We build small pick-and-place and feeder axes for a large electronics manufacturer, which reviews our supply agreement every year.
We need a compact low-inertia AC servo motor, 100 W class, with built-in position feedback.

1. Volume: 100,000 motors a year, interchangeable from lot to lot.
2. Output: 0.32 N m continuous at 3000 r/min, 0.95 N m peak, 5000 r/min top speed. The rating applies on a 250 x 250 x 6 mm aluminium plate in 40 °C air, without a fan.
3. Supply: our 200 V class three-phase amplifier, 0.8 A rated, 2.4 A peak.
4. Rotor inertia: at most 0.1 kg cm².
5. Shaft load: 88 N across the tip and 59 N toward the motor, together, for 15,000 hours at 3000 r/min.
6. Machine side: 40 mm square flange; pilot 30 h7, 2.5 mm high; two M4 screws on a 46 mm circle, on one diagonal; plain shaft 8 h6, reaching 25 mm from the flange.
7. Room: at most 100 mm behind the flange face and 47 mm square, except that the sockets may reach 33 mm from the shaft's axis on one side. Mass at most 0.65 kg.
8. Feedback: 17 bits per turn over RS-485, 5 V supply, with battery backup.
9. Our plugs: power has four 1 mm pins at 3.2 mm pitch and M2 screws at 20.2 x 11.5 mm. Signal has nine 0.5 mm pins, 2 mm apart in rows of five and four, 2.3 mm between rows, and M2 screws at 15 x 10 mm. Neither may fit the wrong way round, and earth must connect first.
10. Surroundings: oil at the shaft, splashed water elsewhere; IP65 with plugs fitted.
11. The maker should be an established motor firm with casting, press, moulding, machining, grinding, winding, electronics and test departments, and regular suppliers of forgings, sintered parts, springs, gears, magnets, bearings, seals, cable and surface treatment.

# The design

**What a 40 mm square has to hold**

At 3000 r/min, 0.32 N m is 100 W. With a 24 mm bore and a 35 mm core, the shear stress in the air gap is 0.32 / (2π x 0.012² x 0.035), or 10 kPa, and 30 kPa at peak. That is reasonable for strong surface magnets, so I start there.

The bore also settles the inertia. Taken as a solid cylinder 23 mm across, 35 mm long and 7.6 g/cm³, the rotor has 0.073 kg cm². Two brass balance rings add 0.009. About 0.08 leaves room under the limit of 0.1.

The pole count decides how much slot is left. Ten poles on twelve teeth need a yoke of about half a tooth, and mine is roughly 1.5 mm beside 3 mm teeth. Four poles on the same bore would carry 2.5 times the flux per pole. The yoke would grow by about 2 mm, and the slot is only 4.1 mm deep. Ten poles win. They bring 250 Hz at rated speed, so the stator sheets are 0.35 mm M270-35A. The rotor sees a nearly steady field and takes 0.5 mm M400-50A.

**Filling the square**

A round core in an aluminium housing cools well. With 2 mm walls, though, the core shrinks to 36 mm and loses 0.75 mm of slot depth, and the tie screws still need a place. I use a 37.5 mm square core under a 1.25 mm moulded skin instead. Mounting screws take one diagonal and tie screws the other. Each tie screw runs in a 4 mm brass sleeve pressed into every sheet. The sleeve keeps the clamping force off the plastic, which would creep, and carries earth and heat from the core to both brackets.

Each tooth has 66 turns of 0.236 mm wire. A mean turn is about 87 mm, so four coils in series make 22.9 m and 9 Ω. Hot, that is about 12.5 Ω, and 3 x 0.8² x 12.5 gives 24 W. The wire carries 18 A/mm², which it survives only if the resin takes the heat away. I estimate that the continuous rating needs 1.5 W/mK or more, and plain bakelite conducts far less. The body is therefore a mineral-filled bakelite of at least 1.5 W/mK, though its filler wears the mould. Heat remains the weakest point of the motor.

Coils are needle-wound in place over two PBT-GF30 formers and 0.2 mm film liners. Their ends go to twelve pins in the rear former, and a ring-shaped FR4 board joins them in a star. That leaves no hand-made joints between coils at this volume.

Ten N48SH magnets are bonded to flats on the rotor pack. At 5000 r/min each pulls outward with 0.00315 kg x 0.0103 m x 524², or 9 N, so the bond is lightly loaded. A 0.15 mm glass wrap guards against a loose magnet. The wrapped rotor measures 23.3 mm, which leaves a 0.35 mm gap.

**Shaft and bearings**

The front bearing is a 608 and the rear a 698, 55.5 mm apart between centres. The tip is 31.4 mm beyond the front centre, so 88 N becomes 138 N at the front and 50 N at the rear. With 59 N of thrust the 608's equivalent load is about 186 N. From a 3.3 kN rating, (3300/186)³ million turns is about 31,000 hours at 3000 r/min.

Springing both outer rings would be simpler, but 59 N would overcome the 25 N wave washer and push the code disc toward its mask. So the front bearing is locked: shoulder and screwed plate outside, collar and circlip inside. The rear outer ring slides against the washer as the shaft grows with heat. C3 clearance leaves play after the press fit and with a hot rotor.

The shaft is C45. Its highest nominal bending stress is in the 7.7 mm grinding undercut at the front bearing's shoulder: 2610 N mm / 44.8 mm³, or 58 N/mm². The circlip groove sees 57 N/mm² and is the sharper notch: a factor of three makes that 171, against a fatigue limit of about 250 for C45.

**Reading 131,072 steps**

A magnet and a chip on the axis would be shorter and indifferent to dust. Their usual error is a few tenths of a degree, though, which is about a hundred counts. I choose a 20 mm glass disc read at 7.8 mm radius, where one count is 0.37 µm. An offset of 0.005 mm is already 13 counts, so the disc is centred on the running shaft before its glue cures, and the board is to store the error that remains.

The mask stands 0.6 mm from the disc. A shim picked for each motor sets this within 0.1. I estimate 0.14 mm of shaft movement under full thrust, which leaves 0.36. A black moulded holder carries the emitter and closes the disc's room. The encoder board screws on behind it.

**Keeping oil and water out**

The shaft seal is FKM, 8 x 18 x 4; at 5000 r/min the lip runs at 2.1 m/s. A 34 x 1 O-ring in a 0.78 mm gap seals each end of the stator, and a 33 x 1.5 ring seals the cover. Sealant closes the tie screws' path. The encoder socket is welded to its cover all round. The power socket is moulded into the body, with a rib behind its plate to lengthen the seam. Its earth pin stands 0.8 mm further out than the phases, and a key in each socket stops a reversed plug.

**Making and assembling 100,000**

Both brackets are die-cast A380, with fits, faces and holes machined. Castings and mouldings need draft; cored pockets keep the brackets' walls even. Sheets come from progressive dies with bonding varnish. The encoder cover and both sockets are moulded PBT-GF30 V0. Pins are cut wire. The two M2.5 x 55 tie screws are longer than stock, so they are headed from wire. Bearings, seals, magnets, circlip, inserts, disc and optical chips are bought.

The order of assembly is:

1. Bond the core, fit sleeves, liners and formers, wind, solder the board and power pins, mould the body and turn both ends.
2. Press the balance rings and rotor pack on the shaft, bond the magnets, wrap, magnetise and balance. Press on the rear bearing.
3. Lock the front bearing in its bracket, press the shaft through it, and add circlip and seal.
4. Lower the stator on guide rods, because the magnets pull sideways. Add the rear bracket and tie screws.
5. Fit holder, shim, hub, disc and encoder board. Plug in the six-wire harness, close the cover and test.

The harness has a spare turn, so the cover can lie beside the motor during service. The front bearing sits behind seal and circlip, so replacing it is factory work.

**Check against the request**

- Volume: to be tested. Over 4,000 hours a year, centring the disc gets 2.4 minutes per motor on one station. Interchange needs limits on run-out and torque constant, not yet set.
- Continuous 0.32 N m: missed until the heat is proven. The filled body is only sure of the least conductivity that I estimate, with nothing in hand. Before release the winding's temperature and the shaft's torque must be measured at 0.8 A and 3000 r/min, on the 250 mm plate in 40 °C air. The torque itself is also close: I estimate 0.34 N m in the gap at 0.8 A, before seal and bearing drag. If either falls short, the resin or the winding must change.
- Peak 0.95 N m: to be tested; estimate 1.02 in the gap at 2.4 A, before saturation.
- 5000 r/min on 200 V: to be tested. Induced voltage is about 0.425 N m/A x 524 / √3, or 129 V between lines.
- Inertia: met, about 0.08 kg cm² of 0.1.
- Shaft loads: strength met. Life is to be tested, because grease in the hotter rear bearing may run out before 15,000 hours; its grease life must be worked out first.
- Flange, pilot, screws and shaft: met, at 40 mm square, 30 h7 x 2.5, two 4.5 mm holes on a 46 mm circle, and 8 h6 x 25.
- Room: met. It is 88 mm of 100 behind the flange and 42.2 mm of 47 square at the rear bracket; the power socket reaches 29 mm of 33.
- Mass: met, about 0.5 kg of 0.65. The pieces come to 475 g with the body in plain bakelite. The body is about 18 cm³, so a filler that adds 1 g/cm³ brings 18 g more.
- Feedback: missed so far. The disc has tracks for 17 bits, and pins are assigned to RS-485, 5 V and the battery. The encoder board's converter, memory and line driver, and the circuit that counts turns on the battery, still have to be chosen and laid out; the model doesn't have them. Accuracy when hot is unproven.
- Plugs: pins, screws and leading earth met, at the listed sizes. Whether the keys and shrouds fit isn't shown; the plugs' drawings must be asked for.
- IP65: to be tested, first at the power socket's seam and the tie screws' sealant.
- Oil at the shaft: open. The seal wants about 45 HRC, so the C45 shaft must be hardened there, which isn't specified yet.
- Maker: most made pieces suit the listed departments, but the headed tie screws, glass disc and optical chips need suppliers beyond that list.

design.py (build123d, millimetres) builds the pieces and their assembly, and ends with product, the parts list, where each made piece names the folder of its shop programs. Part 1 of 2:

FILE: design.py
"""100 W low-inertia AC servo motor with a 40 mm flange, an oil seal and a 17-bit optical encoder."""

import functools
import math

from build123d import *


# Frame, from the end of the encoder cover to the tip of the shaft
FRAME = 40
COVER_H, REAR_H, BODY_H, FRONT_H, SHAFT_OUT = 24, 8, 43, 13, 25
Z_BODY = COVER_H + REAR_H
Z_FRONT = Z_BODY + BODY_H
Z_FLANGE = Z_FRONT + FRONT_H
RELIEF_AT, RELIEF_R, RELIEF_FLARE = 12.3, 5.5, 3  # room for the mounting bolts and their key
TIE_CIRCLE, TIE_ANGLES, TIE_D = 48, (45, 225), 2.5
TIE_L, TIE_ROLLED, TIE_HOLE = 55, 12, 2.9
SLEEVE_D, SLEEVE_BORE, SLEEVE_PRESS, SLEEVE_EDGE = 4, 2.8, 0.04, 0.15  # each tie screw clamps both brackets on a tube, which carries earth and heat
SPIGOT_D, SPIGOT_PLAY, SPIGOT_STEP = 36, 0.04, 33.4  # centres both brackets on the stator
ORING, ORING_GAP = (34, 1), 0.78  # bore and cord, squeezed 22% at each end of the stator
LEAD_IN = 0.3
DRAFT, CAST_DRAFT, CORE_DRAFT, CAST_FILLET = 0.6, 1.5, 3.5, 0.6
SMALL_D, SMALL_HOLE = 2, 2.4  # M2 screws
PITCH = {2: 0.4, 2.5: 0.45}
PAN_HEAD = {2: (4, 1.6), 2.5: (4.5, 1.8)}
PAN_ROUND, RECESS_DEPTH = 0.55, 0.45  # of the head's height, of the screw's diameter
LOCK_WASHER = {2: (2.1, 4.4, 0.5), 2.5: (2.6, 5.1, 0.6)}  # DIN 127 B
PLAIN_WASHER = (4.5, 2.2, 0.3)  # ISO 7092, M2

# Front bracket: the 40 mm servo flange, pilot 30 h7, two holes for M4 on a circle of 46
FRONT_CORNER, FLANGE_EDGE, EAR_T, RELIEF_LIP = 2.5, 0.2, 5, 0.5
PILOT_D, PILOT_H, PILOT_UNDER = 30, 2.5, 0.01  # it is turned to the middle of its band
MOUNT_CIRCLE, MOUNT_ANGLES, MOUNT_HOLE = 46, (135, 315), 4.5
FRONT_RECESS, RING_PROUD = 3.3, 0.15  # the circlip turns clear of the oil seal; the outer ring stands proud, so that the retainer bears on it alone
FRONT_BEARING, REAR_BEARING = (8, 22, 7, 12.5), (8, 19, 6, 11.5)  # 608 and 698: bore, outside, width, inner ring
SEAT_PLAY, JOURNAL_PRESS = 0.01, 0.005  # bearing seats H7 and k5
RING_CLEAR, RING_CLEAR_H, THROAT_D = 19.5, 0.3, 16
SEAL_D, SEAL_W, SEAL_PRESS, SEAL_LIP = 18, 4, 0.2, 0.3  # rim and lip are drawn as sold, over their seats
FRONT_POCKET, FRONT_POCKET_DEPTH, FRONT_BOSS_ANGLE = (13.4, 16.4), 7, 14.5
RETAINER_D, RETAINER_T, RETAINER_CIRCLE, RETAINER_ANGLES, RETAINER_SCREW = 32.6, 0.8, 27.5, (15, 135, 255), 6
THIN_HEAD, THIN_SOCKET = (4, 0.5), 1.3  # the retainer's screws pass the stator's resin
CORNER_CORE_D, CORNER_CORE_CIRCLE, CORNER_CORE_SPREAD, CORNER_CORE_DEPTH = 3.2, 41.8, 8.2, 10.5
TIE_THREAD, RETAINER_THREAD = 7.2, 5.8
Z_FRONT_BEARING = Z_FRONT + FRONT_RECESS - RING_PROUD

# Stator: a square core with 12 teeth, wound through its slots' mouths, under a skin of resin
BODY_CORNER = 2
SKIN = 1.25
STACK, Z_CORE, STATOR_SHEET, ROTOR_SHEET = 35, 37.2, 0.35, 0.5  # both packs are stacked to this length, a sheet more or less as the strip runs
TEETH, FIRST_TOOTH = 12, 15
TOOTH_ANGLES = [FIRST_TOOTH + k * 360 / TEETH for k in range(TEETH)]
BORE_D, BORE_LEAD_IN, SLOT_MOUTH, MOUTH_SUNK = 24, 1, 1.8, 0.05
SHOE_AT, YOKE_AT, TOOTH_W, SLOT_CORNER, SLOT_APEX = 12.7, 16.8, 3, 0.4, 3
LINER_T, LINER_PROUD, LINER_LIP = 0.2, 0.9, 0.25  # the film stands out of the core at both ends and past the shoes' tips
FORMER_D, FORMER_T, FORMER_POST_H = 36.4, 1.1, 2.4
REAR_WALL, FRONT_WALL = (1.3, 5.6, 3.1), (0.8, 4.4, 2.7)  # the formers' walls round the coils: thick, wide, high
PEG_CIRCLE, PEG_HOLE, PEG_PLAY, PEG_L, PEG_EAR = 38.6, 1.6, 0.05, 2, 3.2  # two holes line up the sheets, then locate the formers
COIL_WIRE, COIL_TURNS, COIL_BUILD, COIL_GAP, COIL_BEND = 0.236, 66, 1.8, 1.2, 0.25  # room for 74 turns of 0.283 over the enamel; resin fills the needle's gap
TERMINAL_D, TERMINAL_TIP, TERMINAL_FOOT, TERMINAL_THROUGH, TERMINAL_NOTCH = 0.6, 0.1, 0.8, 0.1, (2.2, 0.9)  # the wire is wrapped on in the notch
RING_BOARD_D, RING_BOARD_BORE, RING_BOARD_T, TAB_OUT, TAB_SIDE = 36.4, 27, 0.8, 21.8, 1.8
Z_RING_BOARD = Z_CORE - REAR_WALL[2] - RING_BOARD_T
REAR_RECESS, BOSS_PLAY, BODY_CAP = 2.8, 0.25, 1.6  # the spigot is entered before the wave washer and the O-ring touch
LABEL_W, LABEL_H, LABEL_R, LABEL_T, LABEL_Y, LABEL_Z = 20, 28, 1, 0.2, 2, 59

# Power socket: earth, U, V, W
POWER_X, POWER_Z = -6.4, 41.1
POWER_PAD_W, POWER_PAD_H, POWER_PAD_OUT, POWER_PAD_DRAFT = 27.4, 18.5, 4.5, 3
POWER_Y = -FRAME / 2 - POWER_PAD_OUT
POWER_INSERTS, POWER_EAR, POWER_WAIST, POWER_PLATE = (20.2, 11.5), 4.2, (0.8, 0.3), 1.5
SHROUD, SHROUD_IN, SHROUD_H = (16.2, 9.2), (13.8, 6.5), 4.5
POWER_KEY = 1.2  # a rib over the gap between earth and U, so that the plug fits one way only
POWER_RIB, POWER_RIB_W, POWER_RIB_H, POWER_BOSS = (15.6, 10), 1, 0.9, (12, 3)  # on the plate's back: the seam in the resin is 11 long from outside to a pin
POWER_GATE = (1.8, 1.2)  # on the side of one ear
POWER_PIN_D, POWER_PITCH, POWER_PIN_TIP = 1, 3.2, 0.25
POWER_PIN_OUT, EARTH_PIN_OUT = 3.4, 4.2  # earth makes first and breaks last
POWER_PIN_PLAY, POWER_PIN_BEND, POWER_PIN_THROUGH, EARTH_TAIL = 0.05, 1.5, 0.1, 5.5
POWER_PIN_BACK, POWER_PIN_DROP = POWER_PLATE + POWER_RIB_H + POWER_PIN_BEND, POWER_Z - Z_RING_BOARD + POWER_PIN_THROUGH
POWER_PINS = [(k - 1.5) * POWER_PITCH for k in range(4)]
INSERT_D, INSERT_L, INSERT_THREAD, INSERT_SINK = 3, 4, 3.2, 0.2

# Rotor: 10 surface magnets
SHAFT_D, SHAFT_UNDER, SHAFT_BAND, SHAFT_CHAMFER = 8, 0.005, 0.009, 0.4  # 8 h6
Z_SHAFT, STUB_D, STUB_L, STUB_THREAD = 17.5, 6, 5.5, 7
COLLAR_D, CORE_SEAT_D, NECK_D, CORE_PRESS = 11.4, 10, 9.6, 0.04
CLIP_GROOVE, CLIP_SLOT, CLIP_T = 7.6, 0.9, 0.8  # DIN 471
CENTRE_D, STUB_CENTRE = 2, 3.2  # centre holes
UNDERCUT_D, UNDERCUT_R = 7.7, 0.5  # the grinding wheel's run-out at both bearing shoulders
POLES, MAGNET_AT, MAGNET_W, MAGNET_L, ROTOR_D, WRAP_T, RIB_H = 10, 9.1, 5.3, 34.5, 23, 0.15, 0.4
STACKING_HOLE, STACKING_CIRCLE = 1.5, 14  # two pins line up the sheets while they are bonded
BALANCE_D, BALANCE_T, WRAP_LAP = 22.9, 2, 1  # the wrap stops short of the rings' edges

# Rear bracket
REAR_GROW, REAR_DRAFT, REAR_EDGE, REAR_LIP = 1.1, 4, 0.4, 1.2
TIE_SEAT, TIE_ROOM, TIE_ROOM_R = 2.8, 13.3, 3.5
Z_REAR_BEARING = Z_BODY - REAR_RECESS - REAR_BEARING[2]
WAVE_D, WAVE_BORE, WAVE_T, WAVE_H = 18.6, 15.3, 0.25, 1  # 1.9 high when free
NOSE_D, NOSE_BORE, NOSE_H, DECK = 35.5, 31.5, 4.5, 3  # carries the cover outside and the optics inside
COVER_ORING, NOSE_GROOVE, NOSE_GROOVE_W, NOSE_GROOVE_AT = (33, 1.5), 33.3, 2, 1.7  # squeezed 20%
HUB_HOLE, REAR_POCKET, REAR_POCKET_DEPTH, REAR_BOSS_ANGLE = 10, (11.8, 15), 5.8, 22
COVER_THREAD, OPTICS_THREAD = 3.8, 4

# Encoder
HUB_D, HUB_GRIP, HUB_WEB, HUB_PLAY, HUB_FLANGE, HUB_FLANGE_T, HUB_PILOT, HUB_PILOT_H = 9, 5, 1.7, 0.02, 11, 1, 7, 1.2
HUB_SCREW_D, HUB_SCREW_L, HUB_SCREW_HOLE, HUB_POCKET = 2.5, 8, 2.8, 5.4
SHIM = (5.9, 3.1, 0.5)  # DIN 988, 3 x 6; picked from 0.1 to 0.9 after gauging each motor, it sets the disc's gap within 0.1
Z_HUB = Z_SHAFT - SHIM[2]
DISC_D, DISC_T, DISC_PLAY, Z_DISC, TRACK_R = 20, 1, 0.3, 12, 7.8  # the play lets the tracks be centred on the running shaft
MASK, MASK_T, MASK_GAP, RECEIVER, RECEIVER_T = 4, 0.5, 0.6, 5, 1.4
Z_OPTICS = Z_DISC - MASK_GAP - MASK_T - RECEIVER_T
HOLDER_H = COVER_H - DECK - Z_OPTICS
HOLDER_D, HOLDER_WALL, HOLDER_FLOOR, HOLDER_BOSS = 31.3, 1.4, 7.9, 4.4
CRUSH_D, CRUSH_H, CRUSH_PRESS, CRUSH_ANGLES = 1.2, 2, 0.08, (30, 150, 270)  # three ribs centre the holder in the nose
DOWEL_CIRCLE, DOWEL_ANGLES, DOWEL_HOLE, DOWEL_PLAY, DOWEL_L = 29.8, (195, 345), 1.2, 0.04, 1  # two pegs locate the board, a third clocks the holder
OPTICS_CIRCLE, OPTICS_ANGLES, OPTICS_SCREW = 26.6, (90, 205, 335), 16  # uneven, so that the holder fits one way only
EMITTER_D, EMITTER_H, EMITTER_RIM, EMITTER_RIM_H, EMITTER_PLAY, EMITTER_SEAT, EMITTER_SEAT_H = 3, 5.2, 3.8, 1, 0.2, 5.6, 2.8
EMITTER_BOARD, EMITTER_BOARD_T, EMITTER_BOARD_Y = (9, 8), 0.8, -9.2
POST_Y, POST_PITCH, POST_W, POST_L, POST_SOCKET_H = -12, 2, 0.5, 6, 4.3  # a 2 mm pin header and its socket join the two boards
Z_EMITTER_BOARD = Z_OPTICS + HOLDER_FLOOR + HOLDER_WALL
BOARD_D, BOARD_T, BOARD_FLAT = 32.4, 1, 15
Z_BOARD = Z_OPTICS - BOARD_T
HEADER, HEADER_AT, HEADER_PITCH, PLUG = (8, 5.3, 2.9), (5, 2.3), 1, (7, 5, 1.9)  # Molex Pico-Clasp, 6 poles
SLACK_TURN, SLACK_LAYERS = (-2, 5), (0.5, 2)  # the harness's spare turn: its middle, and its heights over the cover's floor

# Encoder cover and its socket
COVER_D, COVER_CIRCLE, COVER_ANGLES, COVER_SEAT = 39.5, 42.5, (60, 150, 240, 330), 2.5
COVER_END, COVER_PLAY, COVER_LEAD_IN, COVER_SCREW = 2, 0.2, (0.45, 0.9), 25
COVER_EDGE, LUG_W, COVER_RIM, COLLAR_H, SCREW_ROOM = 0.6, 4.6, 1.3, 4.7, 5
SIGNAL_X, SIGNAL_Z, SIGNAL_Y, SIGNAL_TURN = 4.9, 11.3, -22.5, -9
SIGNAL_PAD_W, SIGNAL_PAD_LOW, SIGNAL_PAD_H, SIGNAL_PAD_T, SIGNAL_PAD_KNEE = 27.6, 0.4, 22.6, 3, 13
SIGNAL_FLANGE, SIGNAL_FLANGE_R, SIGNAL_FLANGE_T = (22.6, 17.2), 4, 1.2
FENCE_W, FENCE_H, FENCE_GAP = 1, 1, 7.2
WINDOW, SIGNAL_BACK = (11.6, 9.6), 1.2
CORING_WALL, RIM_CORING, END_CORING = 1.2, ((-8.2, -5.2), (5.5, 11.4)), ((-7, -4), (5.5, 11.4))
RIM_CORING_DEPTH, END_CORING_DEPTH = 6.4, 3.6
CHANNEL_LAND, CHANNEL_DEPTH, TONGUE_W, TONGUE_H = 1.1, 1.7, 1, 1.4  # the socket's tongue is welded to the channel's outer wall
SIGNAL_INSERTS, BLOCK_W, BLOCK_L, BLOCK_H = (15, 10), 4.5, 14.4, 6
SIGNAL_ROOM, SIGNAL_WALL, SIGNAL_WALL_H, SIGNAL_KEY = 7.5, 0.95, 5.4, 2
PANEL, PANEL_NECK, PANEL_GROOVE, PANEL_DEPTH = (2.3, 4.7), 3.4, 0.4, 0.5
BLOCK_CORING, BLOCK_CORING_DEPTH = (2, 5), 4.4
SIGNAL_PIN_D, SIGNAL_PITCH, SIGNAL_ROWS, SIGNAL_PIN_OUT, SIGNAL_PIN_TAIL, SIGNAL_PIN_TIP = 0.5, 2, 2.3, 4.3, 2.2, 0.1
SIGNAL_PINS = [((k - 2) * SIGNAL_PITCH, side * SIGNAL_ROWS / 2) for k in range(5) for side in (1, -1)][:9]

ON_BASE = (Align.CENTER, Align.CENTER, Align.MIN)


def tan(angle):
    return math.tan(math.radians(angle))


def cos(angle):
    return math.cos(math.radians(angle))


def turn(points, angle):
    """Corners turned about the origin; a corner's radius stays with it."""
    c, s = math.cos(math.radians(angle)), math.sin(math.radians(angle))
    return [(x * c - y * s, x * s + y * c, *rest) for x, y, *rest in points]


def around(diameter, angles):
    return [turn([(diameter / 2, 0)], a)[0] for a in angles]


def mirrored(points):
    """Corners above the x axis, preceded by their mirror images below it."""
    return [(x, -y, *rest) for x, y, *rest in points[::-1]] + points


def outline(corners, plane=Plane.XY):
    """A sketch from corners (x, y) or (x, y, radius)."""
    with BuildSketch(plane) as sketch:
        with BuildLine():
            Polyline(*[c[:2] for c in corners], close=True)
        make_face()
        for x, y, radius in (c for c in corners if len(c) > 2):
            fillet(sketch.vertices().sort_by_distance((x, y, 0))[0], radius)
    return sketch.sketch


def chamfered(points):
    """A path whose corners (x, y, size) are cut off."""
    path = []
    for k, (x, y, *size) in enumerate(points):
        for u, v, *_ in (points[k - 1], points[(k + 1) % len(points)]) if size else ():
            share = size[0] / math.hypot(u - x, v - y)
            path.append((x + (u - x) * share, y + (v - y) * share))
        path += [] if size else [(x, y)]
    return path


def section(points):
    """The half section (radius, z) of a round piece."""
    return outline(chamfered(points), Plane.XZ)


def drafted(sketch, amount, angle=DRAFT):
    """An extrusion whose walls lean in by the draft angle."""
    solids = []
    for face in sketch.faces():
        way = face.normal_at() * math.copysign(1, amount)
        with BuildPart() as part:
            extrude(face, amount)
            draft([f for f in part.faces() if abs(f.normal_at().dot(way)) < 0.5], Plane(face.center(), z_dir=way), angle)
        solids += part.solids()
    return solids


def level(z):
    return Plane.XY.offset(z)


def box_corners(width, height, *size):
    return [(sx * width / 2, sy * height / 2, *size) for sx, sy in ((1, -1), (1, 1), (-1, 1), (-1, -1))]


def relief_corners(grow, edge, lip):
    """The relief in the lower right corner of a frame grown by grow, out to the given edge."""
    inner = RELIEF_AT + grow / (math.cos(math.radians(RELIEF_FLARE)) + math.sin(math.radians(RELIEF_FLARE)))
    mouth = inner - (edge - inner) * tan(RELIEF_FLARE)
    return [(mouth, -edge, *lip), (inner, -inner, RELIEF_R - grow), (edge, -mouth, *lip)]


def frame_corners(grow, corner, lip):
    half = FRAME / 2 + grow
    side = relief_corners(grow, half, [lip]) + [(half, half, corner)]
    return side + turn(side, 180)


def circles(places, diameter, z):
    with BuildSketch(level(z)) as sketch:
        with Locations(*places):
            Circle(diameter / 2)
    return sketch.sketch


def ring(outside, bore, height):
    with BuildPart() as part:
        Cylinder(outside / 2, height, align=ON_BASE)
        Cylinder(bore / 2, height, align=ON_BASE, mode=Mode.SUBTRACT)
    return part.part


def cores(sketch, depth, angle):
    """Drafted pockets of a casting, round at the floor."""
    with BuildPart() as part:
        add(drafted(sketch, depth, angle))
        fillet(part.edges().group_by(Axis.Z)[-1], CAST_FILLET)
    return list(part.solids())


def pockets(radii, bosses, boss_angle, z, depth, stock):
    """Cored pockets between the screw bosses at the given angles; in the casting they run out through the stock."""
    with BuildSketch(level(z - stock)) as sketch:
        for start, end in zip(bosses, (*bosses[1:], bosses[0] + 360)):
            with BuildLine():
                middle = CenterArc((0, 0), sum(radii) / 2, start + boss_angle, end - start - 2 * boss_angle)
            SlotArc(middle, radii[1] - radii[0] + 2 * stock * tan(CORE_DRAFT))
    return cores(sketch.sketch, depth + stock, CORE_DRAFT)


def drilled_depth(d, thread):
    return thread + 2.5 * PITCH[d]


def tapped_hole(d, thread):
    """A blind tapped hole from z = 0 upward: the thread, then the drill's run-out and point."""
    core, depth = (d - PITCH[d]) / 2, drilled_depth(d, thread)
    with BuildPart() as hole:
        revolve(section([(0, 0), (d / 2, 0), (d / 2, thread), (core, thread), (core, depth), (0, depth + core / tan(70))]), Axis.Z)
    return hole.part


TIES = around(TIE_CIRCLE, TIE_ANGLES)
MOUNTS = around(MOUNT_CIRCLE, MOUNT_ANGLES)
RETAINER_SCREWS = around(RETAINER_CIRCLE, RETAINER_ANGLES)
OPTICS_SCREWS = around(OPTICS_CIRCLE, OPTICS_ANGLES)
COVER_SCREWS = around(COVER_CIRCLE, COVER_ANGLES)
DOWELS = around(DOWEL_CIRCLE, DOWEL_ANGLES)


# Brackets

FRONT_TOP = FRONT_H + PILOT_H
FRONT_SHOULDER = FRONT_RECESS - RING_PROUD + FRONT_BEARING[2]
FRONT_SEAT, REAR_SEAT = (bearing[1] + SEAT_PLAY for bearing in (FRONT_BEARING, REAR_BEARING))
FRONT_BEARING_BORE = [(SPIGOT_D / 2 + 1, 0), (SPIGOT_D / 2, 0, LEAD_IN), (SPIGOT_D / 2, FRONT_RECESS), (FRONT_SEAT / 2, FRONT_RECESS, LEAD_IN),
                      (FRONT_SEAT / 2, FRONT_SHOULDER), (RING_CLEAR / 2, FRONT_SHOULDER), (RING_CLEAR / 2, FRONT_SHOULDER + RING_CLEAR_H),
                      (THROAT_D / 2, FRONT_SHOULDER + RING_CLEAR_H)]
FRONT_SEAL_BORE = [(THROAT_D / 2, FRONT_TOP - SEAL_W), (SEAL_D / 2, FRONT_TOP - SEAL_W), (SEAL_D / 2, FRONT_TOP, LEAD_IN), (SEAL_D / 2 + 1, FRONT_TOP)]


def front_reliefs(stock=0):
    """The room behind both mounting ears, which takes the head of an M4 socket screw."""
    edge, lip, depth = FRAME / 2 + 3, FRAME / 2 - RELIEF_LIP, FRONT_H - EAR_T + stock
    wall = relief_corners(-depth * tan(CAST_DRAFT), lip, [])
    flare = wall[0][0] - (edge - lip)
    corners = [(flare, -edge), *wall, (edge, -flare), (edge, -edge)]
    return [room for angle in (0, 180) for room in drafted(outline(turn(corners, angle), level(-stock)), depth, CAST_DRAFT)]


def front_pockets(stock=0):
    """Three pockets round the bearing, and a cored hole on each side of the tie screws' threads."""
    corners = around(CORNER_CORE_CIRCLE, [a + side * CORNER_CORE_SPREAD for a in TIE_ANGLES for side in (1, -1)])
    holes = circles(corners, CORNER_CORE_D + 2 * stock * tan(CAST_DRAFT), -stock)
    return pockets(FRONT_POCKET, RETAINER_ANGLES, FRONT_BOSS_ANGLE, FRONT_RECESS, FRONT_POCKET_DEPTH, stock) + cores(holes, CORNER_CORE_DEPTH + stock, CAST_DRAFT)


def make_front_bracket():
    """Origin: the face that bears on the stator."""
    with BuildPart() as bracket:
        extrude(outline(box_corners(FRAME, FRAME, FRONT_CORNER)), FRONT_H)
        chamfer(bracket.faces().sort_by(Axis.Z)[-1].edges(), FLANGE_EDGE)
        revolve(section([(0, FRONT_H), (PILOT_D / 2, FRONT_H), (PILOT_D / 2, FRONT_TOP, LEAD_IN), (0, FRONT_TOP)]), Axis.Z)
        add(front_reliefs(), mode=Mode.SUBTRACT)
        revolve(section([(0, -1), (SPIGOT_D / 2 + 1, -1), *FRONT_BEARING_BORE, *FRONT_SEAL_BORE, (SEAL_D / 2 + 1, FRONT_TOP + 1), (0, FRONT_TOP + 1)]), Axis.Z, mode=Mode.SUBTRACT)
        add(front_pockets(), mode=Mode.SUBTRACT)
        with Locations(*MOUNTS):
            Cylinder(MOUNT_HOLE / 2, FRONT_H, align=ON_BASE, mode=Mode.SUBTRACT)
        with Locations(*TIES):
            add(tapped_hole(TIE_D, TIE_THREAD), mode=Mode.SUBTRACT)
        with Locations(*[(x, y, FRONT_RECESS) for x, y in RETAINER_SCREWS]):
            add(tapped_hole(SMALL_D, RETAINER_THREAD), mode=Mode.SUBTRACT)
    return bracket.part


REAR_FLOOR = Z_REAR_BEARING - WAVE_H - COVER_H
REAR_BEARING_BORE = [(SPIGOT_D / 2 + 1, REAR_H), (SPIGOT_D / 2, REAR_H, LEAD_IN), (SPIGOT_D / 2, REAR_H - REAR_RECESS), (REAR_SEAT / 2, REAR_H - REAR_RECESS, LEAD_IN),
                     (REAR_SEAT / 2, REAR_FLOOR), (HUB_HOLE / 2, REAR_FLOOR)]
REAR_OPTICS_BORE = [(HUB_HOLE / 2, -DECK), (NOSE_BORE / 2, -DECK), (NOSE_BORE / 2, -NOSE_H, LEAD_IN), (NOSE_BORE / 2 + 1, -NOSE_H)]


def tie_notches(z):
    """The corners that are cut away for the tie screws' heads."""
    edge = FRAME / 2 + 3
    with BuildSketch(level(z)) as sketch:
        for angle in TIE_ANGLES:
            add(outline(turn([(TIE_ROOM, TIE_ROOM, TIE_ROOM_R), (edge, TIE_ROOM), (edge, edge), (TIE_ROOM, edge)], angle - 45)))
    return sketch.sketch


def rear_plate(stock=0):
    """The rear bracket's square part; the casting has stock on the cover's face."""
    grow = REAR_GROW + stock * tan(REAR_DRAFT)
    with BuildPart() as plate:
        add(drafted(outline(frame_corners(grow, BODY_CORNER + grow, REAR_LIP), level(-stock)), REAR_H + stock, REAR_DRAFT))
        chamfer(plate.faces().sort_by(Axis.Z)[-1].edges(), REAR_EDGE)
        add(drafted(tie_notches(-stock), TIE_SEAT + stock, CORE_DRAFT), mode=Mode.SUBTRACT)
    return plate.part


def rear_pockets(stock=0):
    return pockets(REAR_POCKET, OPTICS_ANGLES, REAR_BOSS_ANGLE, -DECK, REAR_POCKET_DEPTH, stock)


def make_rear_bracket():
    """Origin: the face that the cover bears on."""
    groove = [(NOSE_D / 2, -NOSE_GROOVE_AT - NOSE_GROOVE_W / 2), (NOSE_GROOVE / 2, -NOSE_GROOVE_AT - NOSE_GROOVE_W / 2),
              (NOSE_GROOVE / 2, -NOSE_GROOVE_AT + NOSE_GROOVE_W / 2), (NOSE_D / 2, -NOSE_GROOVE_AT + NOSE_GROOVE_W / 2)]
    with BuildPart() as bracket:
        add(rear_plate())
        revolve(section([(0, 0), (0, -NOSE_H), (NOSE_D / 2, -NOSE_H, LEAD_IN), *groove, (NOSE_D / 2, 0)]), Axis.Z)
        revolve(section([(0, REAR_H + 1), (SPIGOT_D / 2 + 1, REAR_H + 1), *REAR_BEARING_BORE, *REAR_OPTICS_BORE, (NOSE_BORE / 2 + 1, -NOSE_H - 1), (0, -NOSE_H - 1)]), Axis.Z, mode=Mode.SUBTRACT)
        add(rear_pockets(), mode=Mode.SUBTRACT)
        with Locations(*TIES):
            Cylinder(TIE_HOLE / 2, REAR_H, align=ON_BASE, mode=Mode.SUBTRACT)
        with Locations(*COVER_SCREWS):
            add(tapped_hole(SMALL_D, COVER_THREAD), mode=Mode.SUBTRACT)
        with Locations(*[(x, y, -DECK) for x, y in OPTICS_SCREWS]):
            add(tapped_hole(SMALL_D, OPTICS_THREAD), mode=Mode.SUBTRACT)
        extrude(circles(DOWELS[:1], DOWEL_HOLE, -DECK), 2 * DOWEL_L, mode=Mode.SUBTRACT)
    return bracket.part


def make_bearing_retainer():
    with BuildPart() as plate:
        with BuildSketch():
            Circle(RETAINER_D / 2)
            Circle(RING_CLEAR / 2, mode=Mode.SUBTRACT)
            with Locations(*RETAINER_SCREWS):
                Circle(SMALL_HOLE / 2, mode=Mode.SUBTRACT)
        extrude(amount=RETAINER_T)
    return plate.part


# Stator

HALF_SLOT = 180 / TEETH
CORE_HALF = FRAME / 2 - SKIN
TIE_CORNER = [(CORE_HALF, CORE_HALF - SLEEVE_D / 2), (CORE_HALF - SLEEVE_D / 2, CORE_HALF)]
CORE_OUTSIDE = [c for a in (0, 180) for c in turn(relief_corners(-SKIN, CORE_HALF, [0.5]) + TIE_CORNER, a)]
PEGS = around(PEG_CIRCLE, TIE_ANGLES)
COIL_IN, COIL_OUT = SHOE_AT + LINER_T, YOKE_AT - LINER_T
TERMINALS = around(2 * COIL_OUT + REAR_WALL[0], TOOTH_ANGLES)


def beside_tooth(radius, gap):
    """From a tooth's middle to the edge of a gap that runs along the middle of the slot."""
    return radius * tan(HALF_SLOT) - gap / 2 / cos(HALF_SLOT)


def slot_wall(inset=0, lip=0):
    """The wall of the slot that lies along x, from one shoe's tip round to the other's."""
    shoe, flank, floor, corner = SHOE_AT + inset, TOOTH_W / 2 + inset, YOKE_AT - inset, SLOT_CORNER - inset
    wall = mirrored(turn([(floor, -flank, corner), (shoe, -flank, corner), (shoe, -beside_tooth(SHOE_AT, SLOT_MOUTH) - lip)], HALF_SLOT))
    return [*wall[:3], (floor / cos(HALF_SLOT), 0, SLOT_APEX - inset), *wall[3:]]


SLOT = [(BORE_D / 2 - 1, -SLOT_MOUTH / 2), *slot_wall(), (BORE_D / 2 - 1, SLOT_MOUTH / 2)]


def bore_and_slots(slot=SLOT, z=0):
    with BuildSketch(level(z)) as sketch:
        Circle(BORE_D / 2)
        with PolarLocations(0, TEETH, FIRST_TOOTH - HALF_SLOT):
            add(outline(slot))
    return sketch.sketch


def make_stator_lamination():
    """Two corners are notched for the tie sleeves, which every sheet grips."""
    with BuildPart() as sheet:
        extrude(outline(CORE_OUTSIDE), STATOR_SHEET)
        for holes in (bore_and_slots(), circles(TIES, SLEEVE_D - SLEEVE_PRESS, 0), circles(PEGS, PEG_HOLE, 0)):
            extrude(holes, STATOR_SHEET, mode=Mode.SUBTRACT)
    return sheet.part


def make_tie_sleeve():
    with BuildPart() as sleeve:
        revolve(section([(SLEEVE_BORE / 2, 0), (SLEEVE_D / 2, 0, SLEEVE_EDGE), (SLEEVE_D / 2, BODY_H, SLEEVE_EDGE), (SLEEVE_BORE / 2, BODY_H)]), Axis.Z)
    return sleeve.part


def make_slot_liner():
    """Origin: on the motor's axis, in the middle of the core."""
    with BuildPart() as liner:
        extrude(outline(slot_wall(0, LINER_LIP) + slot_wall(LINER_T, LINER_LIP)[::-1]), STACK / 2 + LINER_PROUD, both=True)
    return liner.part


def former_plate(z=0):
    """A coil former's outline, with an ear round each peg."""
    with BuildSketch(level(z)) as sketch:
        Circle(FORMER_D / 2)
        SlotCenterToCenter(PEG_CIRCLE, PEG_EAR, rotation=TIE_ANGLES[0])
        add(outline(CORE_OUTSIDE), mode=Mode.INTERSECT)
    return sketch.sketch


def former_flanges(wall, way):
    """The post and the wall on each tooth, which hold the coil's end between them and shut the liners in."""
    thick, wide, high = wall
    with BuildPart() as flanges:
        with BuildSketch(level(way * FORMER_T)):
            with PolarLocations(0, TEETH, FIRST_TOOTH):
                add(outline(mirrored([(radius, beside_tooth(radius, SLOT_MOUTH)) for radius in (COIL_IN, BORE_D / 2 - 1)])))
            Circle(BORE_D / 2, mode=Mode.SUBTRACT)
        extrude(amount=way * (FORMER_POST_H - FORMER_T))
        with BuildSketch(level(way * FORMER_T)):
            with PolarLocations(COIL_OUT + thick / 2, TEETH, FIRST_TOOTH):
                Rectangle(thick, wide)
        extrude(amount=way * (high - FORMER_T))
    return flanges.part


def coil_former(wall, way):
    """Origin: the face that lies on the core; way is 1 at the front and -1 at the rear."""
    with BuildPart() as former:
        extrude(former_plate(), way * FORMER_T)
        extrude(bore_and_slots(), way * FORMER_T, mode=Mode.SUBTRACT)
        add(former_flanges(wall, way))
        extrude(circles(PEGS, PEG_HOLE - PEG_PLAY, 0), -way * PEG_L)
        chamfer(former.edges().group_by(Axis.Z)[0 if way > 0 else -1], LEAD_IN)
    return former.part


def make_front_coil_former():
    return coil_former(FRONT_WALL, 1)


def make_rear_coil_former():
    """Its walls carry the terminal pins and the connection board."""
    thick, _, high = REAR_WALL
    with BuildPart() as former:
        add(coil_former(REAR_WALL, -1))
        with BuildSketch(level(-high)):
            with PolarLocations(COIL_OUT + thick / 2, TEETH, FIRST_TOOTH):
                Rectangle(2 * thick, TERMINAL_NOTCH[0])
        extrude(amount=TERMINAL_NOTCH[1], mode=Mode.SUBTRACT)
        extrude(circles(TERMINALS, TERMINAL_D, -TERMINAL_FOOT), -high, mode=Mode.SUBTRACT)
    return former.part


TERMINAL_L = Z_CORE - TERMINAL_FOOT - Z_RING_BOARD + TERMINAL_THROUGH


def make_terminal_pin():
    with BuildPart() as pin:
        revolve(section([(0, 0), (TERMINAL_D / 2, 0, TERMINAL_TIP), (TERMINAL_D / 2, TERMINAL_L, TERMINAL_TIP), (0, TERMINAL_L)]), Axis.Z)
    return pin.part


COIL_HOLE = (TOOTH_W + 2 * LINER_T, STACK + 2 * FORMER_T)
COIL_HALF = COIL_HOLE[0] / 2 + COIL_BUILD
COIL_KNEE = (COIL_HALF - beside_tooth(0, COIL_GAP)) / tan(HALF_SLOT)


def coil_outside():
    """What a coil takes up, with the tooth in it: it tapers toward the bore, as the slot does."""
    plan = outline(box_corners(2 * COIL_HALF, COIL_HOLE[1] + 2 * COIL_BUILD, COIL_BEND + COIL_BUILD), Plane.YZ.offset(COIL_KNEE))
    with BuildPart() as coil:
        extrude(plan, COIL_OUT - COIL_KNEE, dir=(1, 0, 0))
        add(drafted(plan, COIL_IN - COIL_KNEE, HALF_SLOT))
    return coil.part


def make_coil():
    """Origin: on the motor's axis, in the middle of the core; its tooth lies along x."""
    with BuildPart() as coil:
        add(coil_outside())
        extrude(outline(box_corners(*COIL_HOLE, COIL_BEND), Plane.YZ), YOKE_AT, dir=(1, 0, 0), mode=Mode.SUBTRACT)
        fillet([edge for face in coil.faces().filter_by(Axis.X) for wire in face.inner_wires() for edge in wire.edges()], SLOT_CORNER - LINER_T)
    return coil.part


POWER_PADS = [(POWER_X + x, POWER_Y + POWER_PIN_BACK) for x in POWER_PINS[1:]]
POWER_PAD_HOLE, TERMINAL_HOLE = 1.2, 0.8


def ring_board_shape(z=0):
    """The connection board without its holes: a ring with a tab for the three phases' pins."""
    left, right = POWER_PADS[0][0] - TAB_SIDE, POWER_PADS[-1][0] + TAB_SIDE
    with BuildSketch(level(z)) as shape:
        Circle(RING_BOARD_D / 2)
        add(outline([(left, 0), (left, -TAB_OUT, 0.5), (right, -TAB_OUT, 0.5), (right, 0)]))
        Circle(RING_BOARD_BORE / 2, mode=Mode.SUBTRACT)
    return shape.sketch


def make_connection_board():
    with BuildPart() as board:
        extrude(ring_board_shape(), RING_BOARD_T)
        for holes in (circles(POWER_PADS, POWER_PAD_HOLE, 0), circles(TERMINALS, TERMINAL_HOLE, 0)):
            extrude(holes, RING_BOARD_T, mode=Mode.SUBTRACT)
    return board.part


def power_socket_blank():
    """The power socket's plate with its four ears and its shroud, and on its back the rib and the pins' boss."""
    x, y = (s / 2 + POWER_EAR / 2 for s in POWER_INSERTS)
    quarter = [(x - POWER_WAIST[0], y - POWER_EAR), (x, y - POWER_EAR), (x, y, 1.6), (x - POWER_EAR, y), (x - POWER_EAR, y - POWER_WAIST[1])]
    with BuildPart() as blank:
        extrude(outline(mirrored(quarter) + turn(mirrored(quarter), 180)), -POWER_PLATE)
        add(drafted(outline(chamfered(box_corners(*SHROUD, 1.3))), SHROUD_H, 1))
        with BuildSketch(level(-POWER_PLATE)):
            RectangleRounded(*POWER_RIB, 3 * POWER_RIB_W)
            RectangleRounded(*(s - 2 * POWER_RIB_W for s in POWER_RIB), 2 * POWER_RIB_W, mode=Mode.SUBTRACT)
            SlotOverall(*POWER_BOSS)
        extrude(amount=-POWER_RIB_H)
    return blank.part


def make_power_socket():
    """Origin: the middle of the face that the plug seals on; z points out."""
    room, key_x, top = chamfered(box_corners(*SHROUD_IN, 0.8)), POWER_PINS[0] + POWER_PITCH / 2, SHROUD_IN[1] / 2
    key = [(key_x + side * POWER_KEY / 2, y) for side, y in ((1, top), (1, top - POWER_KEY), (-1, top - POWER_KEY), (-1, top))]
    with BuildPart() as socket:
        add(power_socket_blank())
        add(drafted(outline(room[:4] + key + room[4:], level(SHROUD_H)), -SHROUD_H, 1), mode=Mode.SUBTRACT)
        chamfer(socket.faces().sort_by(Axis.Z)[-1].inner_wires()[0].edges(), LEAD_IN)
        extrude(circles(box_corners(*POWER_INSERTS), INSERT_D, 0), -POWER_PLATE, mode=Mode.SUBTRACT)
        extrude(circles([(x, 0) for x in POWER_PINS], POWER_PIN_D + POWER_PIN_PLAY, 0), -POWER_PLATE - POWER_RIB_H, mode=Mode.SUBTRACT)
    return socket.part


def bent_pin(tip, *corners):
    """Origin: where it leaves the socket's floor."""
    with BuildPart() as pin:
        with BuildLine():
            FilletPolyline(tip, *corners, radius=POWER_PIN_BEND)
        with BuildSketch(level(tip[2])):
            Circle(POWER_PIN_D / 2)
        sweep()
        chamfer([e for end in pin.faces().filter_by(GeomType.PLANE) for e in end.edges()], POWER_PIN_TIP)
    return pin.part


def make_power_pin():
    return bent_pin((0, 0, POWER_PIN_OUT), (0, 0, -POWER_PIN_BACK), (0, -POWER_PIN_DROP, -POWER_PIN_BACK))


EARTH_BACK, EARTH_RUN = TIES[1][1] - (SLEEVE_D + POWER_PIN_D) / 2 - POWER_Y, POWER_X + POWER_PINS[0] - TIES[1][0]


def make_earth_pin():
    """Its tail lies along the nearer tie sleeve, and is soldered to it."""
    return bent_pin((0, 0, EARTH_PIN_OUT), (0, 0, -EARTH_BACK), (-EARTH_RUN, 0, -EARTH_BACK), (-EARTH_RUN, -EARTH_TAIL, -EARTH_BACK))


POWER_PLACE = Location((POWER_X, POWER_Y, POWER_Z), (90, 0, 0))


@functools.cache
def wound_stator():
    """What stands in the mould, from the body's origin: core, sleeves, liners, formers, coils, board and power socket."""
    rear, front, socket = Z_CORE - Z_BODY, Z_CORE + STACK - Z_BODY, Pos(0, 0, -Z_BODY) * POWER_PLACE
    lip = slot_wall(0, LINER_LIP)
    lined_slot = [*SLOT[:2], lip[0], *slot_wall(LINER_T, LINER_LIP), lip[-1], *SLOT[-2:]]
    with BuildPart() as stator:
        extrude(outline(CORE_OUTSIDE, level(rear)), STACK)
        extrude(former_plate(rear - FORMER_T), COIL_HOLE[1])
        extrude(bore_and_slots(lined_slot), BODY_H, mode=Mode.SUBTRACT)
        add([Pos(0, 0, rear) * former_flanges(REAR_WALL, -1), Pos(0, 0, front) * former_flanges(FRONT_WALL, 1)])
        with Locations((0, 0, rear + STACK / 2)), PolarLocations(0, TEETH, FIRST_TOOTH):
            add(coil_outside())
        with BuildSketch(level(rear)):  # the resin between the turns, and between coils and board, is left undrawn
            with PolarLocations(0, TEETH, FIRST_TOOTH):
                add(outline(mirrored([(COIL_OUT, COIL_HALF), (COIL_KNEE, COIL_HALF), (COIL_IN, beside_tooth(COIL_IN, COIL_GAP))])))
        extrude(amount=-REAR_WALL[2])
        extrude(ring_board_shape(Z_RING_BOARD - Z_BODY), RING_BOARD_T)
        extrude(circles(TERMINALS, TERMINAL_D, Z_RING_BOARD - Z_BODY), -TERMINAL_THROUGH)
        extrude(circles(TIES, SLEEVE_D, 0), BODY_H)
        add(socket * power_socket_blank())
        extrude(socket * circles(box_corners(*POWER_INSERTS), INSERT_D, 0), -INSERT_L)
        add([socket * Pos(x, 0, 0) * pin for x, pin in zip(POWER_PINS, [make_earth_pin(), *[make_power_pin()] * 3])])
        with Locations((TIES[1][0], POWER_Y + EARTH_BACK, POWER_Z - EARTH_TAIL - Z_BODY)):  # the solder along the earth pin's tail
            Box(POWER_PIN_D + 0.2, POWER_PIN_D, EARTH_TAIL - POWER_PIN_BEND / 2, align=(Align.CENTER, Align.MIN, Align.MIN))
    return stator.part


SPIGOT_R, SPIGOT_EDGE = (SPIGOT_D - SPIGOT_PLAY) / 2, 0.15
FRONT_SPIGOT_END, REAR_SPIGOT_END = BODY_H + FRONT_RECESS - ORING_GAP, ORING_GAP - REAR_RECESS


def stator_skin(stock=0):
    """The stator body's outside; as moulded, its spigots, its joint faces and the O-rings' seats have stock."""
    half, lean = FRAME / 2, POWER_PAD_OUT * tan(POWER_PAD_DRAFT)
    left, right = -half, POWER_X + POWER_PAD_W / 2
    spigot, lip = SPIGOT_R + stock, FRONT_SPIGOT_END + stock
    with BuildPart() as skin:
        extrude(outline(frame_corners(0, BODY_CORNER, 0.6), level(-stock)), BODY_H + 2 * stock)
        plan = [(left, -half + BODY_CORNER), (left, POWER_Y, 0.8), (right - lean, POWER_Y, 0.6), (right, -half), (right, -half + BODY_CORNER)]
        extrude(outline(plan, level(-stock)), POWER_PAD_H + stock)
        slope = [(-half, POWER_PAD_H), (POWER_Y, POWER_PAD_H - lean), (POWER_Y, POWER_PAD_H)]
        extrude(outline(slope, Plane.YZ), FRAME, both=True, mode=Mode.SUBTRACT)
        revolve(section([(0, BODY_H), (spigot, BODY_H), (spigot, lip, SPIGOT_EDGE), (SPIGOT_STEP / 2, lip), (SPIGOT_STEP / 2, BODY_H + BODY_CAP), (0, BODY_H + BODY_CAP)]), Axis.Z)
        step, end = REAR_SPIGOT_END - stock, BOSS_PLAY - REAR_RECESS
        revolve(section([(0, 0), (0, end), (SPIGOT_STEP / 2, end), (SPIGOT_STEP / 2, step), (spigot, step, SPIGOT_EDGE), (spigot, 0)]), Axis.Z)
    return skin.part


def stator_holes(stock=0):
    """The rotor's bore, drawn from both ends so that the resin lies a little behind the teeth, and the room of the sleeves."""
    waist, middle, lean, top = BORE_D / 2 + MOUTH_SUNK, BODY_H / 2, tan(DRAFT), BODY_H + BODY_CAP
    mouth = waist + (top - BORE_LEAD_IN - middle) * lean
    with BuildPart() as holes:
        revolve(section([(0, -REAR_RECESS), (waist + (middle + REAR_RECESS) * lean, -REAR_RECESS), (waist, middle), (mouth, top - BORE_LEAD_IN),
                         (mouth + BORE_LEAD_IN * tan(30), top), (0, top)]), Axis.Z)
        extrude(circles(TIES, SLEEVE_D, -stock), BODY_H + 2 * stock)
    return holes.part


def make_stator_body():
    """Origin: the face that bears on the rear bracket."""
    with BuildPart() as body:
        add(stator_skin())
        add(stator_holes(), mode=Mode.SUBTRACT)
        add(wound_stator(), mode=Mode.SUBTRACT)
    return body.part


def make_rating_label():
    with BuildPart() as label:
        extrude(outline(box_corners(LABEL_W, LABEL_H, LABEL_R)), LABEL_T)
    return label.part


# Rotor

SHAFT_L = Z_FLANGE + SHAFT_OUT - Z_SHAFT
SHAFT_NECK = Z_REAR_BEARING + REAR_BEARING[2] - Z_SHAFT
SHAFT_KNURL = (Z_CORE - BALANCE_T - Z_SHAFT, Z_CORE + STACK + BALANCE_T - Z_SHAFT)
SHAFT_COLLAR = Z_FRONT_BEARING - Z_SHAFT
SHAFT_CLIP = SHAFT_COLLAR + FRONT_BEARING[2]
SHAFT_UNDERCUTS = (SHAFT_NECK - UNDERCUT_R, SHAFT_COLLAR + UNDERCUT_R)
JOURNAL_D, SHAFT_END_D = SHAFT_D + JOURNAL_PRESS, SHAFT_D - SHAFT_UNDER
SHAFT_REAR = [(STUB_CENTRE / 2, 0), ((STUB_D - HUB_PLAY) / 2, 0, LEAD_IN), ((STUB_D - HUB_PLAY) / 2, STUB_L), (JOURNAL_D / 2, STUB_L, LEAD_IN), (JOURNAL_D / 2, SHAFT_NECK),
              (NECK_D / 2, SHAFT_NECK), (NECK_D / 2, SHAFT_KNURL[0] - 1), (CORE_SEAT_D / 2, SHAFT_KNURL[0]), (CORE_SEAT_D / 2, SHAFT_KNURL[1]), (COLLAR_D / 2, SHAFT_KNURL[1])]
SHAFT_FRONT = [(COLLAR_D / 2, SHAFT_COLLAR), (JOURNAL_D / 2, SHAFT_COLLAR), (JOURNAL_D / 2, SHAFT_CLIP), (CLIP_GROOVE / 2, SHAFT_CLIP), (CLIP_GROOVE / 2, SHAFT_CLIP + CLIP_SLOT),
               (SHAFT_END_D / 2, SHAFT_CLIP + CLIP_SLOT), (SHAFT_END_D / 2, SHAFT_L, SHAFT_CHAMFER), (CENTRE_D / 2, SHAFT_L)]


def make_shaft():
    """Origin: the encoder's end."""
    with BuildPart() as shaft:
        revolve(section([(0, STUB_CENTRE / 2 / tan(30)), *SHAFT_REAR, *SHAFT_FRONT, (0, SHAFT_L - CENTRE_D / 2 / tan(30))]), Axis.Z)
        with BuildSketch(Plane.XZ):
            with Locations(*[((UNDERCUT_D + SHAFT_D) / 2, z) for z in SHAFT_UNDERCUTS]):
                SlotOverall(SHAFT_D, 2 * UNDERCUT_R)
        revolve(axis=Axis.Z, mode=Mode.SUBTRACT)
        add(tapped_hole(HUB_SCREW_D, STUB_THREAD), mode=Mode.SUBTRACT)
    return shaft.part


POLE_ANGLES = [k * 360 / POLES for k in range(POLES)]
ROTOR_OUTSIDE = [c for a in POLE_ANGLES for c in turn(mirrored([(MAGNET_AT, MAGNET_W / 2 + 0.05), (MAGNET_AT + RIB_H, MAGNET_W / 2 + 0.05)]), a)]
STACKING_HOLES = around(STACKING_CIRCLE, (0, 180))


def make_rotor_lamination():
    """Ten flats, with a rib between each two magnets."""
    with BuildPart() as sheet:
        extrude(outline(ROTOR_OUTSIDE), ROTOR_SHEET)
        Cylinder((CORE_SEAT_D - CORE_PRESS) / 2, ROTOR_SHEET, align=ON_BASE, mode=Mode.SUBTRACT)
        extrude(circles(STACKING_HOLES, STACKING_HOLE, 0), ROTOR_SHEET, mode=Mode.SUBTRACT)
    return sheet.part


def make_balance_ring():
    return ring(BALANCE_D, CORE_SEAT_D - CORE_PRESS, BALANCE_T)


def make_magnet():
    """Origin: the edge of its flat back."""
    with BuildPart() as magnet:
        with BuildSketch():
            Rectangle(ROTOR_D, MAGNET_W, align=(Align.MIN, Align.CENTER))
            with Locations((-MAGNET_AT, 0)):
                Circle(ROTOR_D / 2, mode=Mode.INTERSECT)
        extrude(amount=MAGNET_L)
    return magnet.part


def make_magnet_wrap():
    return ring(ROTOR_D + 2 * WRAP_T, ROTOR_D, STACK + 2 * WRAP_LAP)


# Encoder

HUB_FACE = Z_DISC + DISC_T - Z_HUB
HUB_END = HUB_FACE - HUB_PILOT_H
HUB_OUTSIDE = [(HUB_POCKET / 2, HUB_END), (HUB_PILOT / 2, HUB_END, LEAD_IN), (HUB_PILOT / 2, HUB_FACE), (HUB_FLANGE / 2, HUB_FACE), (HUB_FLANGE / 2, HUB_FACE + HUB_FLANGE_T),
               (HUB_D / 2, HUB_FACE + HUB_FLANGE_T), (HUB_D / 2, HUB_GRIP, LEAD_IN)]
HUB_INSIDE = [(STUB_D / 2, HUB_GRIP, LEAD_IN), (STUB_D / 2, 0), (HUB_SCREW_HOLE / 2, 0), (HUB_SCREW_HOLE / 2, -HUB_WEB), (HUB_POCKET / 2, -HUB_WEB)]

def make_disc_hub():
    """Origin: the floor that the shim lies on."""
    with BuildPart() as hub:
        revolve(section(HUB_OUTSIDE + HUB_INSIDE), Axis.Z)
    return hub.part


def make_code_disc():
    return ring(DISC_D, HUB_PILOT + DISC_PLAY, DISC_T)


def make_optics_holder():
    """Origin: the rim that the encoder board lies on. The ring keeps dust from the disc; the floor carries the emitter."""
    outer, inner, lean, top = HOLDER_D / 2, HOLDER_D / 2 - HOLDER_WALL, tan(DRAFT), HOLDER_FLOOR + HOLDER_WALL
    pilot = HOLDER_H - CRUSH_H
    with BuildPart() as holder:
        revolve(section([(outer - pilot * lean, 0), (outer, pilot), (outer, HOLDER_H), (inner + (HOLDER_H - top) * lean, HOLDER_H), (inner, top), (HUB_HOLE / 2, top),
                         (HUB_HOLE / 2, HOLDER_FLOOR), (inner - 2 * HOLDER_FLOOR * lean, HOLDER_FLOOR), (inner - HOLDER_FLOOR * lean, 0)]), Axis.Z)
        for height in (HOLDER_H - HOLDER_FLOOR, -HOLDER_FLOOR):
            add(drafted(circles(OPTICS_SCREWS, HOLDER_BOSS, HOLDER_FLOOR), height))
        add(drafted(circles([(0, -TRACK_R)], EMITTER_SEAT, HOLDER_FLOOR), -EMITTER_SEAT_H))
        add(drafted(circles(OPTICS_SCREWS, SMALL_HOLE, HOLDER_H), -HOLDER_H), mode=Mode.SUBTRACT)
        with Locations((0, -TRACK_R, top)):
            CounterBoreHole((EMITTER_D + EMITTER_PLAY) / 2, (EMITTER_RIM + EMITTER_PLAY) / 2, EMITTER_RIM_H + EMITTER_PLAY / 2, HOLDER_WALL + EMITTER_SEAT_H)
        with BuildSketch(level(HOLDER_FLOOR)):  # the emitter's header passes here
            with Locations((0, POST_Y)):
                Rectangle(2 * POST_PITCH + EMITTER_PLAY, POST_PITCH + EMITTER_PLAY)
        extrude(amount=HOLDER_WALL, mode=Mode.SUBTRACT)
        extrude(circles(around(NOSE_BORE + CRUSH_PRESS - CRUSH_D, CRUSH_ANGLES), CRUSH_D, HOLDER_H), -CRUSH_H)
        for places, z, length, end in ((DOWELS, 0, -DOWEL_L, 0), (DOWELS[:1], HOLDER_H, DOWEL_L, -1)):
            extrude(circles(places, DOWEL_HOLE - DOWEL_PLAY, z), length)
            chamfer(holder.edges().group_by(Axis.Z)[end], LEAD_IN)
    return holder.part


POST_HOLE, EMITTER_LEADS = 0.8, 2.54
POSTS = [(side * POST_PITCH / 2, POST_Y) for side in (1, -1)]
EMITTER_PADS = [(side * EMITTER_LEADS / 2, -TRACK_R) for side in (1, -1)]
EMITTER_HOLE = 0.9


def make_encoder_board():
    """Its underside carries the receiver; its parts look toward the cover."""
    with BuildPart() as board:
        with BuildSketch():
            Circle(BOARD_D / 2)
            with Locations((0, -BOARD_FLAT)):  # room for the harness
                Rectangle(BOARD_D, BOARD_D, align=(Align.CENTER, Align.MAX), mode=Mode.SUBTRACT)
            with Locations(*OPTICS_SCREWS):
                Circle(1.1 * SMALL_D / 2, mode=Mode.SUBTRACT)
            with Locations(*DOWELS):
                Circle(DOWEL_HOLE / 2, mode=Mode.SUBTRACT)
            with Locations(*POSTS):
                Circle(POST_HOLE / 2, mode=Mode.SUBTRACT)
        extrude(amount=BOARD_T)
    return board.part


def make_emitter_board():
    """Origin: on the motor's axis, so that its holes lie over those of the encoder board."""
    with BuildPart() as board:
        with BuildSketch():
            with Locations((0, EMITTER_BOARD_Y)):
                RectangleRounded(*EMITTER_BOARD, 1)
            with Locations(*POSTS):
                Circle(POST_HOLE / 2, mode=Mode.SUBTRACT)
            with Locations(*EMITTER_PADS):
                Circle(EMITTER_HOLE / 2, mode=Mode.SUBTRACT)
        extrude(amount=EMITTER_BOARD_T)
    return board.part


SIGNAL_PLACE = Location((SIGNAL_X, SIGNAL_Y, SIGNAL_Z), (90, 0, SIGNAL_TURN))
COVER_BORE = NOSE_D + COVER_PLAY
CHANNEL, CHANNEL_R = [s - 2 * CHANNEL_LAND for s in SIGNAL_FLANGE], SIGNAL_FLANGE_R - CHANNEL_LAND


def cover_room():
    with BuildPart() as room:
        mouth, floor = COVER_BORE / 2, COVER_BORE / 2 - (COVER_H - COVER_END) * tan(DRAFT)
        revolve(outline([(0, COVER_END), (floor, COVER_END, 0.8), (mouth, COVER_H - COVER_LEAD_IN[1]), (mouth + COVER_LEAD_IN[0], COVER_H), (0, COVER_H)], Plane.XZ), Axis.Z)
    return room.part


def cover_window():
    """The window for the pins, and the channel round it."""
    with BuildSketch(Plane(SIGNAL_PLACE)) as channel:
        RectangleRounded(*CHANNEL, CHANNEL_R)
        RectangleRounded(*(s + 2 * CHANNEL_LAND for s in WINDOW), 1 + CHANNEL_LAND, mode=Mode.SUBTRACT)
    with BuildPart() as window:
        add(drafted(outline(box_corners(*WINDOW, 1), Plane(SIGNAL_PLACE)), SIGNAL_Y / 2))
        extrude(channel.sketch, -CHANNEL_DEPTH)
    return window.part


def before_pad_back():
    """All that lies before the drafted back of the socket's pad."""
    back = SIGNAL_Y + SIGNAL_PAD_T
    with BuildPart() as region:
        extrude(outline([(-FRAME, 0), (back - COVER_H * tan(DRAFT), 0), (back, COVER_H), (-FRAME, COVER_H)], Plane.YZ), FRAME, both=True)
    return region.part


def cover_coring():
    """Blind pockets between the round wall and the flat one: two from the rim, then two from the end."""
    front, rooms = CORING_WALL - FRAME / 2 - REAR_GROW, []
    for spans, z, depth in ((RIM_CORING, COVER_H, -RIM_CORING_DEPTH), (END_CORING, 0, END_CORING_DEPTH)):
        with BuildSketch(level(z)) as sketch:
            for left, right in spans:
                add(outline([(left, front), (right, front), (right, 0), (left, 0)]))
            Circle(COVER_BORE / 2 + CORING_WALL, mode=Mode.SUBTRACT)
            fillet(sketch.vertices(), 0.5)
        rooms += drafted(sketch.sketch, depth)
    return rooms


def cover_skin():
    """The cover before its room, window and screw holes are cut."""
    half, lug_y = FRAME / 2 + REAR_GROW, COVER_SCREWS[-1][1]
    left, right = SIGNAL_X - SIGNAL_PAD_W / 2, SIGNAL_X + SIGNAL_PAD_W / 2
    mouth, corner, far = relief_corners(REAR_GROW, half, [])
    face = Plane.XZ.offset(-SIGNAL_Y)
    with BuildPart() as skin:
        revolve(outline([(0, 0), (COVER_D / 2 - COVER_H * tan(DRAFT), 0, COVER_EDGE), (COVER_D / 2, COVER_H), (0, COVER_H)], Plane.XZ), Axis.Z)
        lug = [(0, lug_y - LUG_W / 2), (half, lug_y - LUG_W / 2, 0.8), (half, lug_y + LUG_W / 2, 0.8), (0, lug_y + LUG_W / 2)]
        for angle in (0, 90, 180):
            add(drafted(outline(turn(lug, angle), level(COVER_H)), COVER_SEAT - COVER_H))
        wall = [(-TIE_ROOM, 0), (-TIE_ROOM, -half), (mouth[0], -half, REAR_LIP), corner[:2], (corner[0], 0)]
        add(drafted(outline(wall, level(COVER_H)), COVER_SEAT - COVER_H))
        collar = [(0, lug_y), (0, -half), (*mouth, REAR_LIP), corner, (*far, REAR_LIP), (half, lug_y)]  # carries the relief on from the bracket
        add(drafted(outline(collar, level(COVER_H)), -COLLAR_H))
        add(drafted(outline(frame_corners(REAR_GROW, BODY_CORNER + REAR_GROW, REAR_LIP), level(COVER_H)) - tie_notches(COVER_H), -COVER_RIM))
        low = SIGNAL_PAD_LOW
        pad = [(left, low + 1.5), (left + 2.6, low), (right - (SIGNAL_PAD_KNEE - low) * tan(-SIGNAL_TURN), low, 2.8), (right, SIGNAL_PAD_KNEE, 20), (right, SIGNAL_PAD_H, 4), (left, SIGNAL_PAD_H, 6)]
        add(extrude(outline(pad, face), SIGNAL_PAD_T, dir=(0, 1, 0), mode=Mode.PRIVATE) & before_pad_back())
        foot = [(left + 2.6, low), (mouth[0] - 1, low), (mouth[0] - 0.5, COVER_SEAT + 0.1), (left + 0.8, COVER_SEAT + 0.1), (left + 0.8, low + 1.05)]
        extrude(outline(foot, face), -SIGNAL_Y / 2, dir=(0, 1, 0))
        with BuildSketch(Plane(SIGNAL_PLACE)):  # a fence at each end locates the socket
            RectangleRounded(*(s + 0.2 + 2 * FENCE_W for s in SIGNAL_FLANGE), SIGNAL_FLANGE_R + 0.1 + FENCE_W)
            RectangleRounded(*(s + 0.2 for s in SIGNAL_FLANGE), SIGNAL_FLANGE_R + 0.1, mode=Mode.SUBTRACT)
            Rectangle(FENCE_GAP, SIGNAL_PAD_H, mode=Mode.SUBTRACT)
        extrude(amount=FENCE_H)
    return skin.part


def cover_holes():
    """The screws' holes, drawn from both ends."""
    middle, waist = (COVER_H + COVER_SEAT) / 2, SMALL_HOLE / 2 - 0.1
    wide = waist + (COVER_H - middle) * tan(DRAFT)
    with BuildPart() as hole:
        revolve(section([(0, 0), (SCREW_ROOM / 2 + 0.05, 0), (SCREW_ROOM / 2, COVER_SEAT), (wide, COVER_SEAT), (waist, middle), (wide, COVER_H), (0, COVER_H)]), Axis.Z)
    with BuildPart() as holes:
        with Locations(*COVER_SCREWS):
            add(hole.part)
    return holes.part


def make_encoder_cover():
    """Origin: the middle of its end."""
    with BuildPart() as cover:
        add(cover_skin())
        add([cover_room(), cover_window(), cover_holes(), *cover_coring()], mode=Mode.SUBTRACT)
    return cover.part
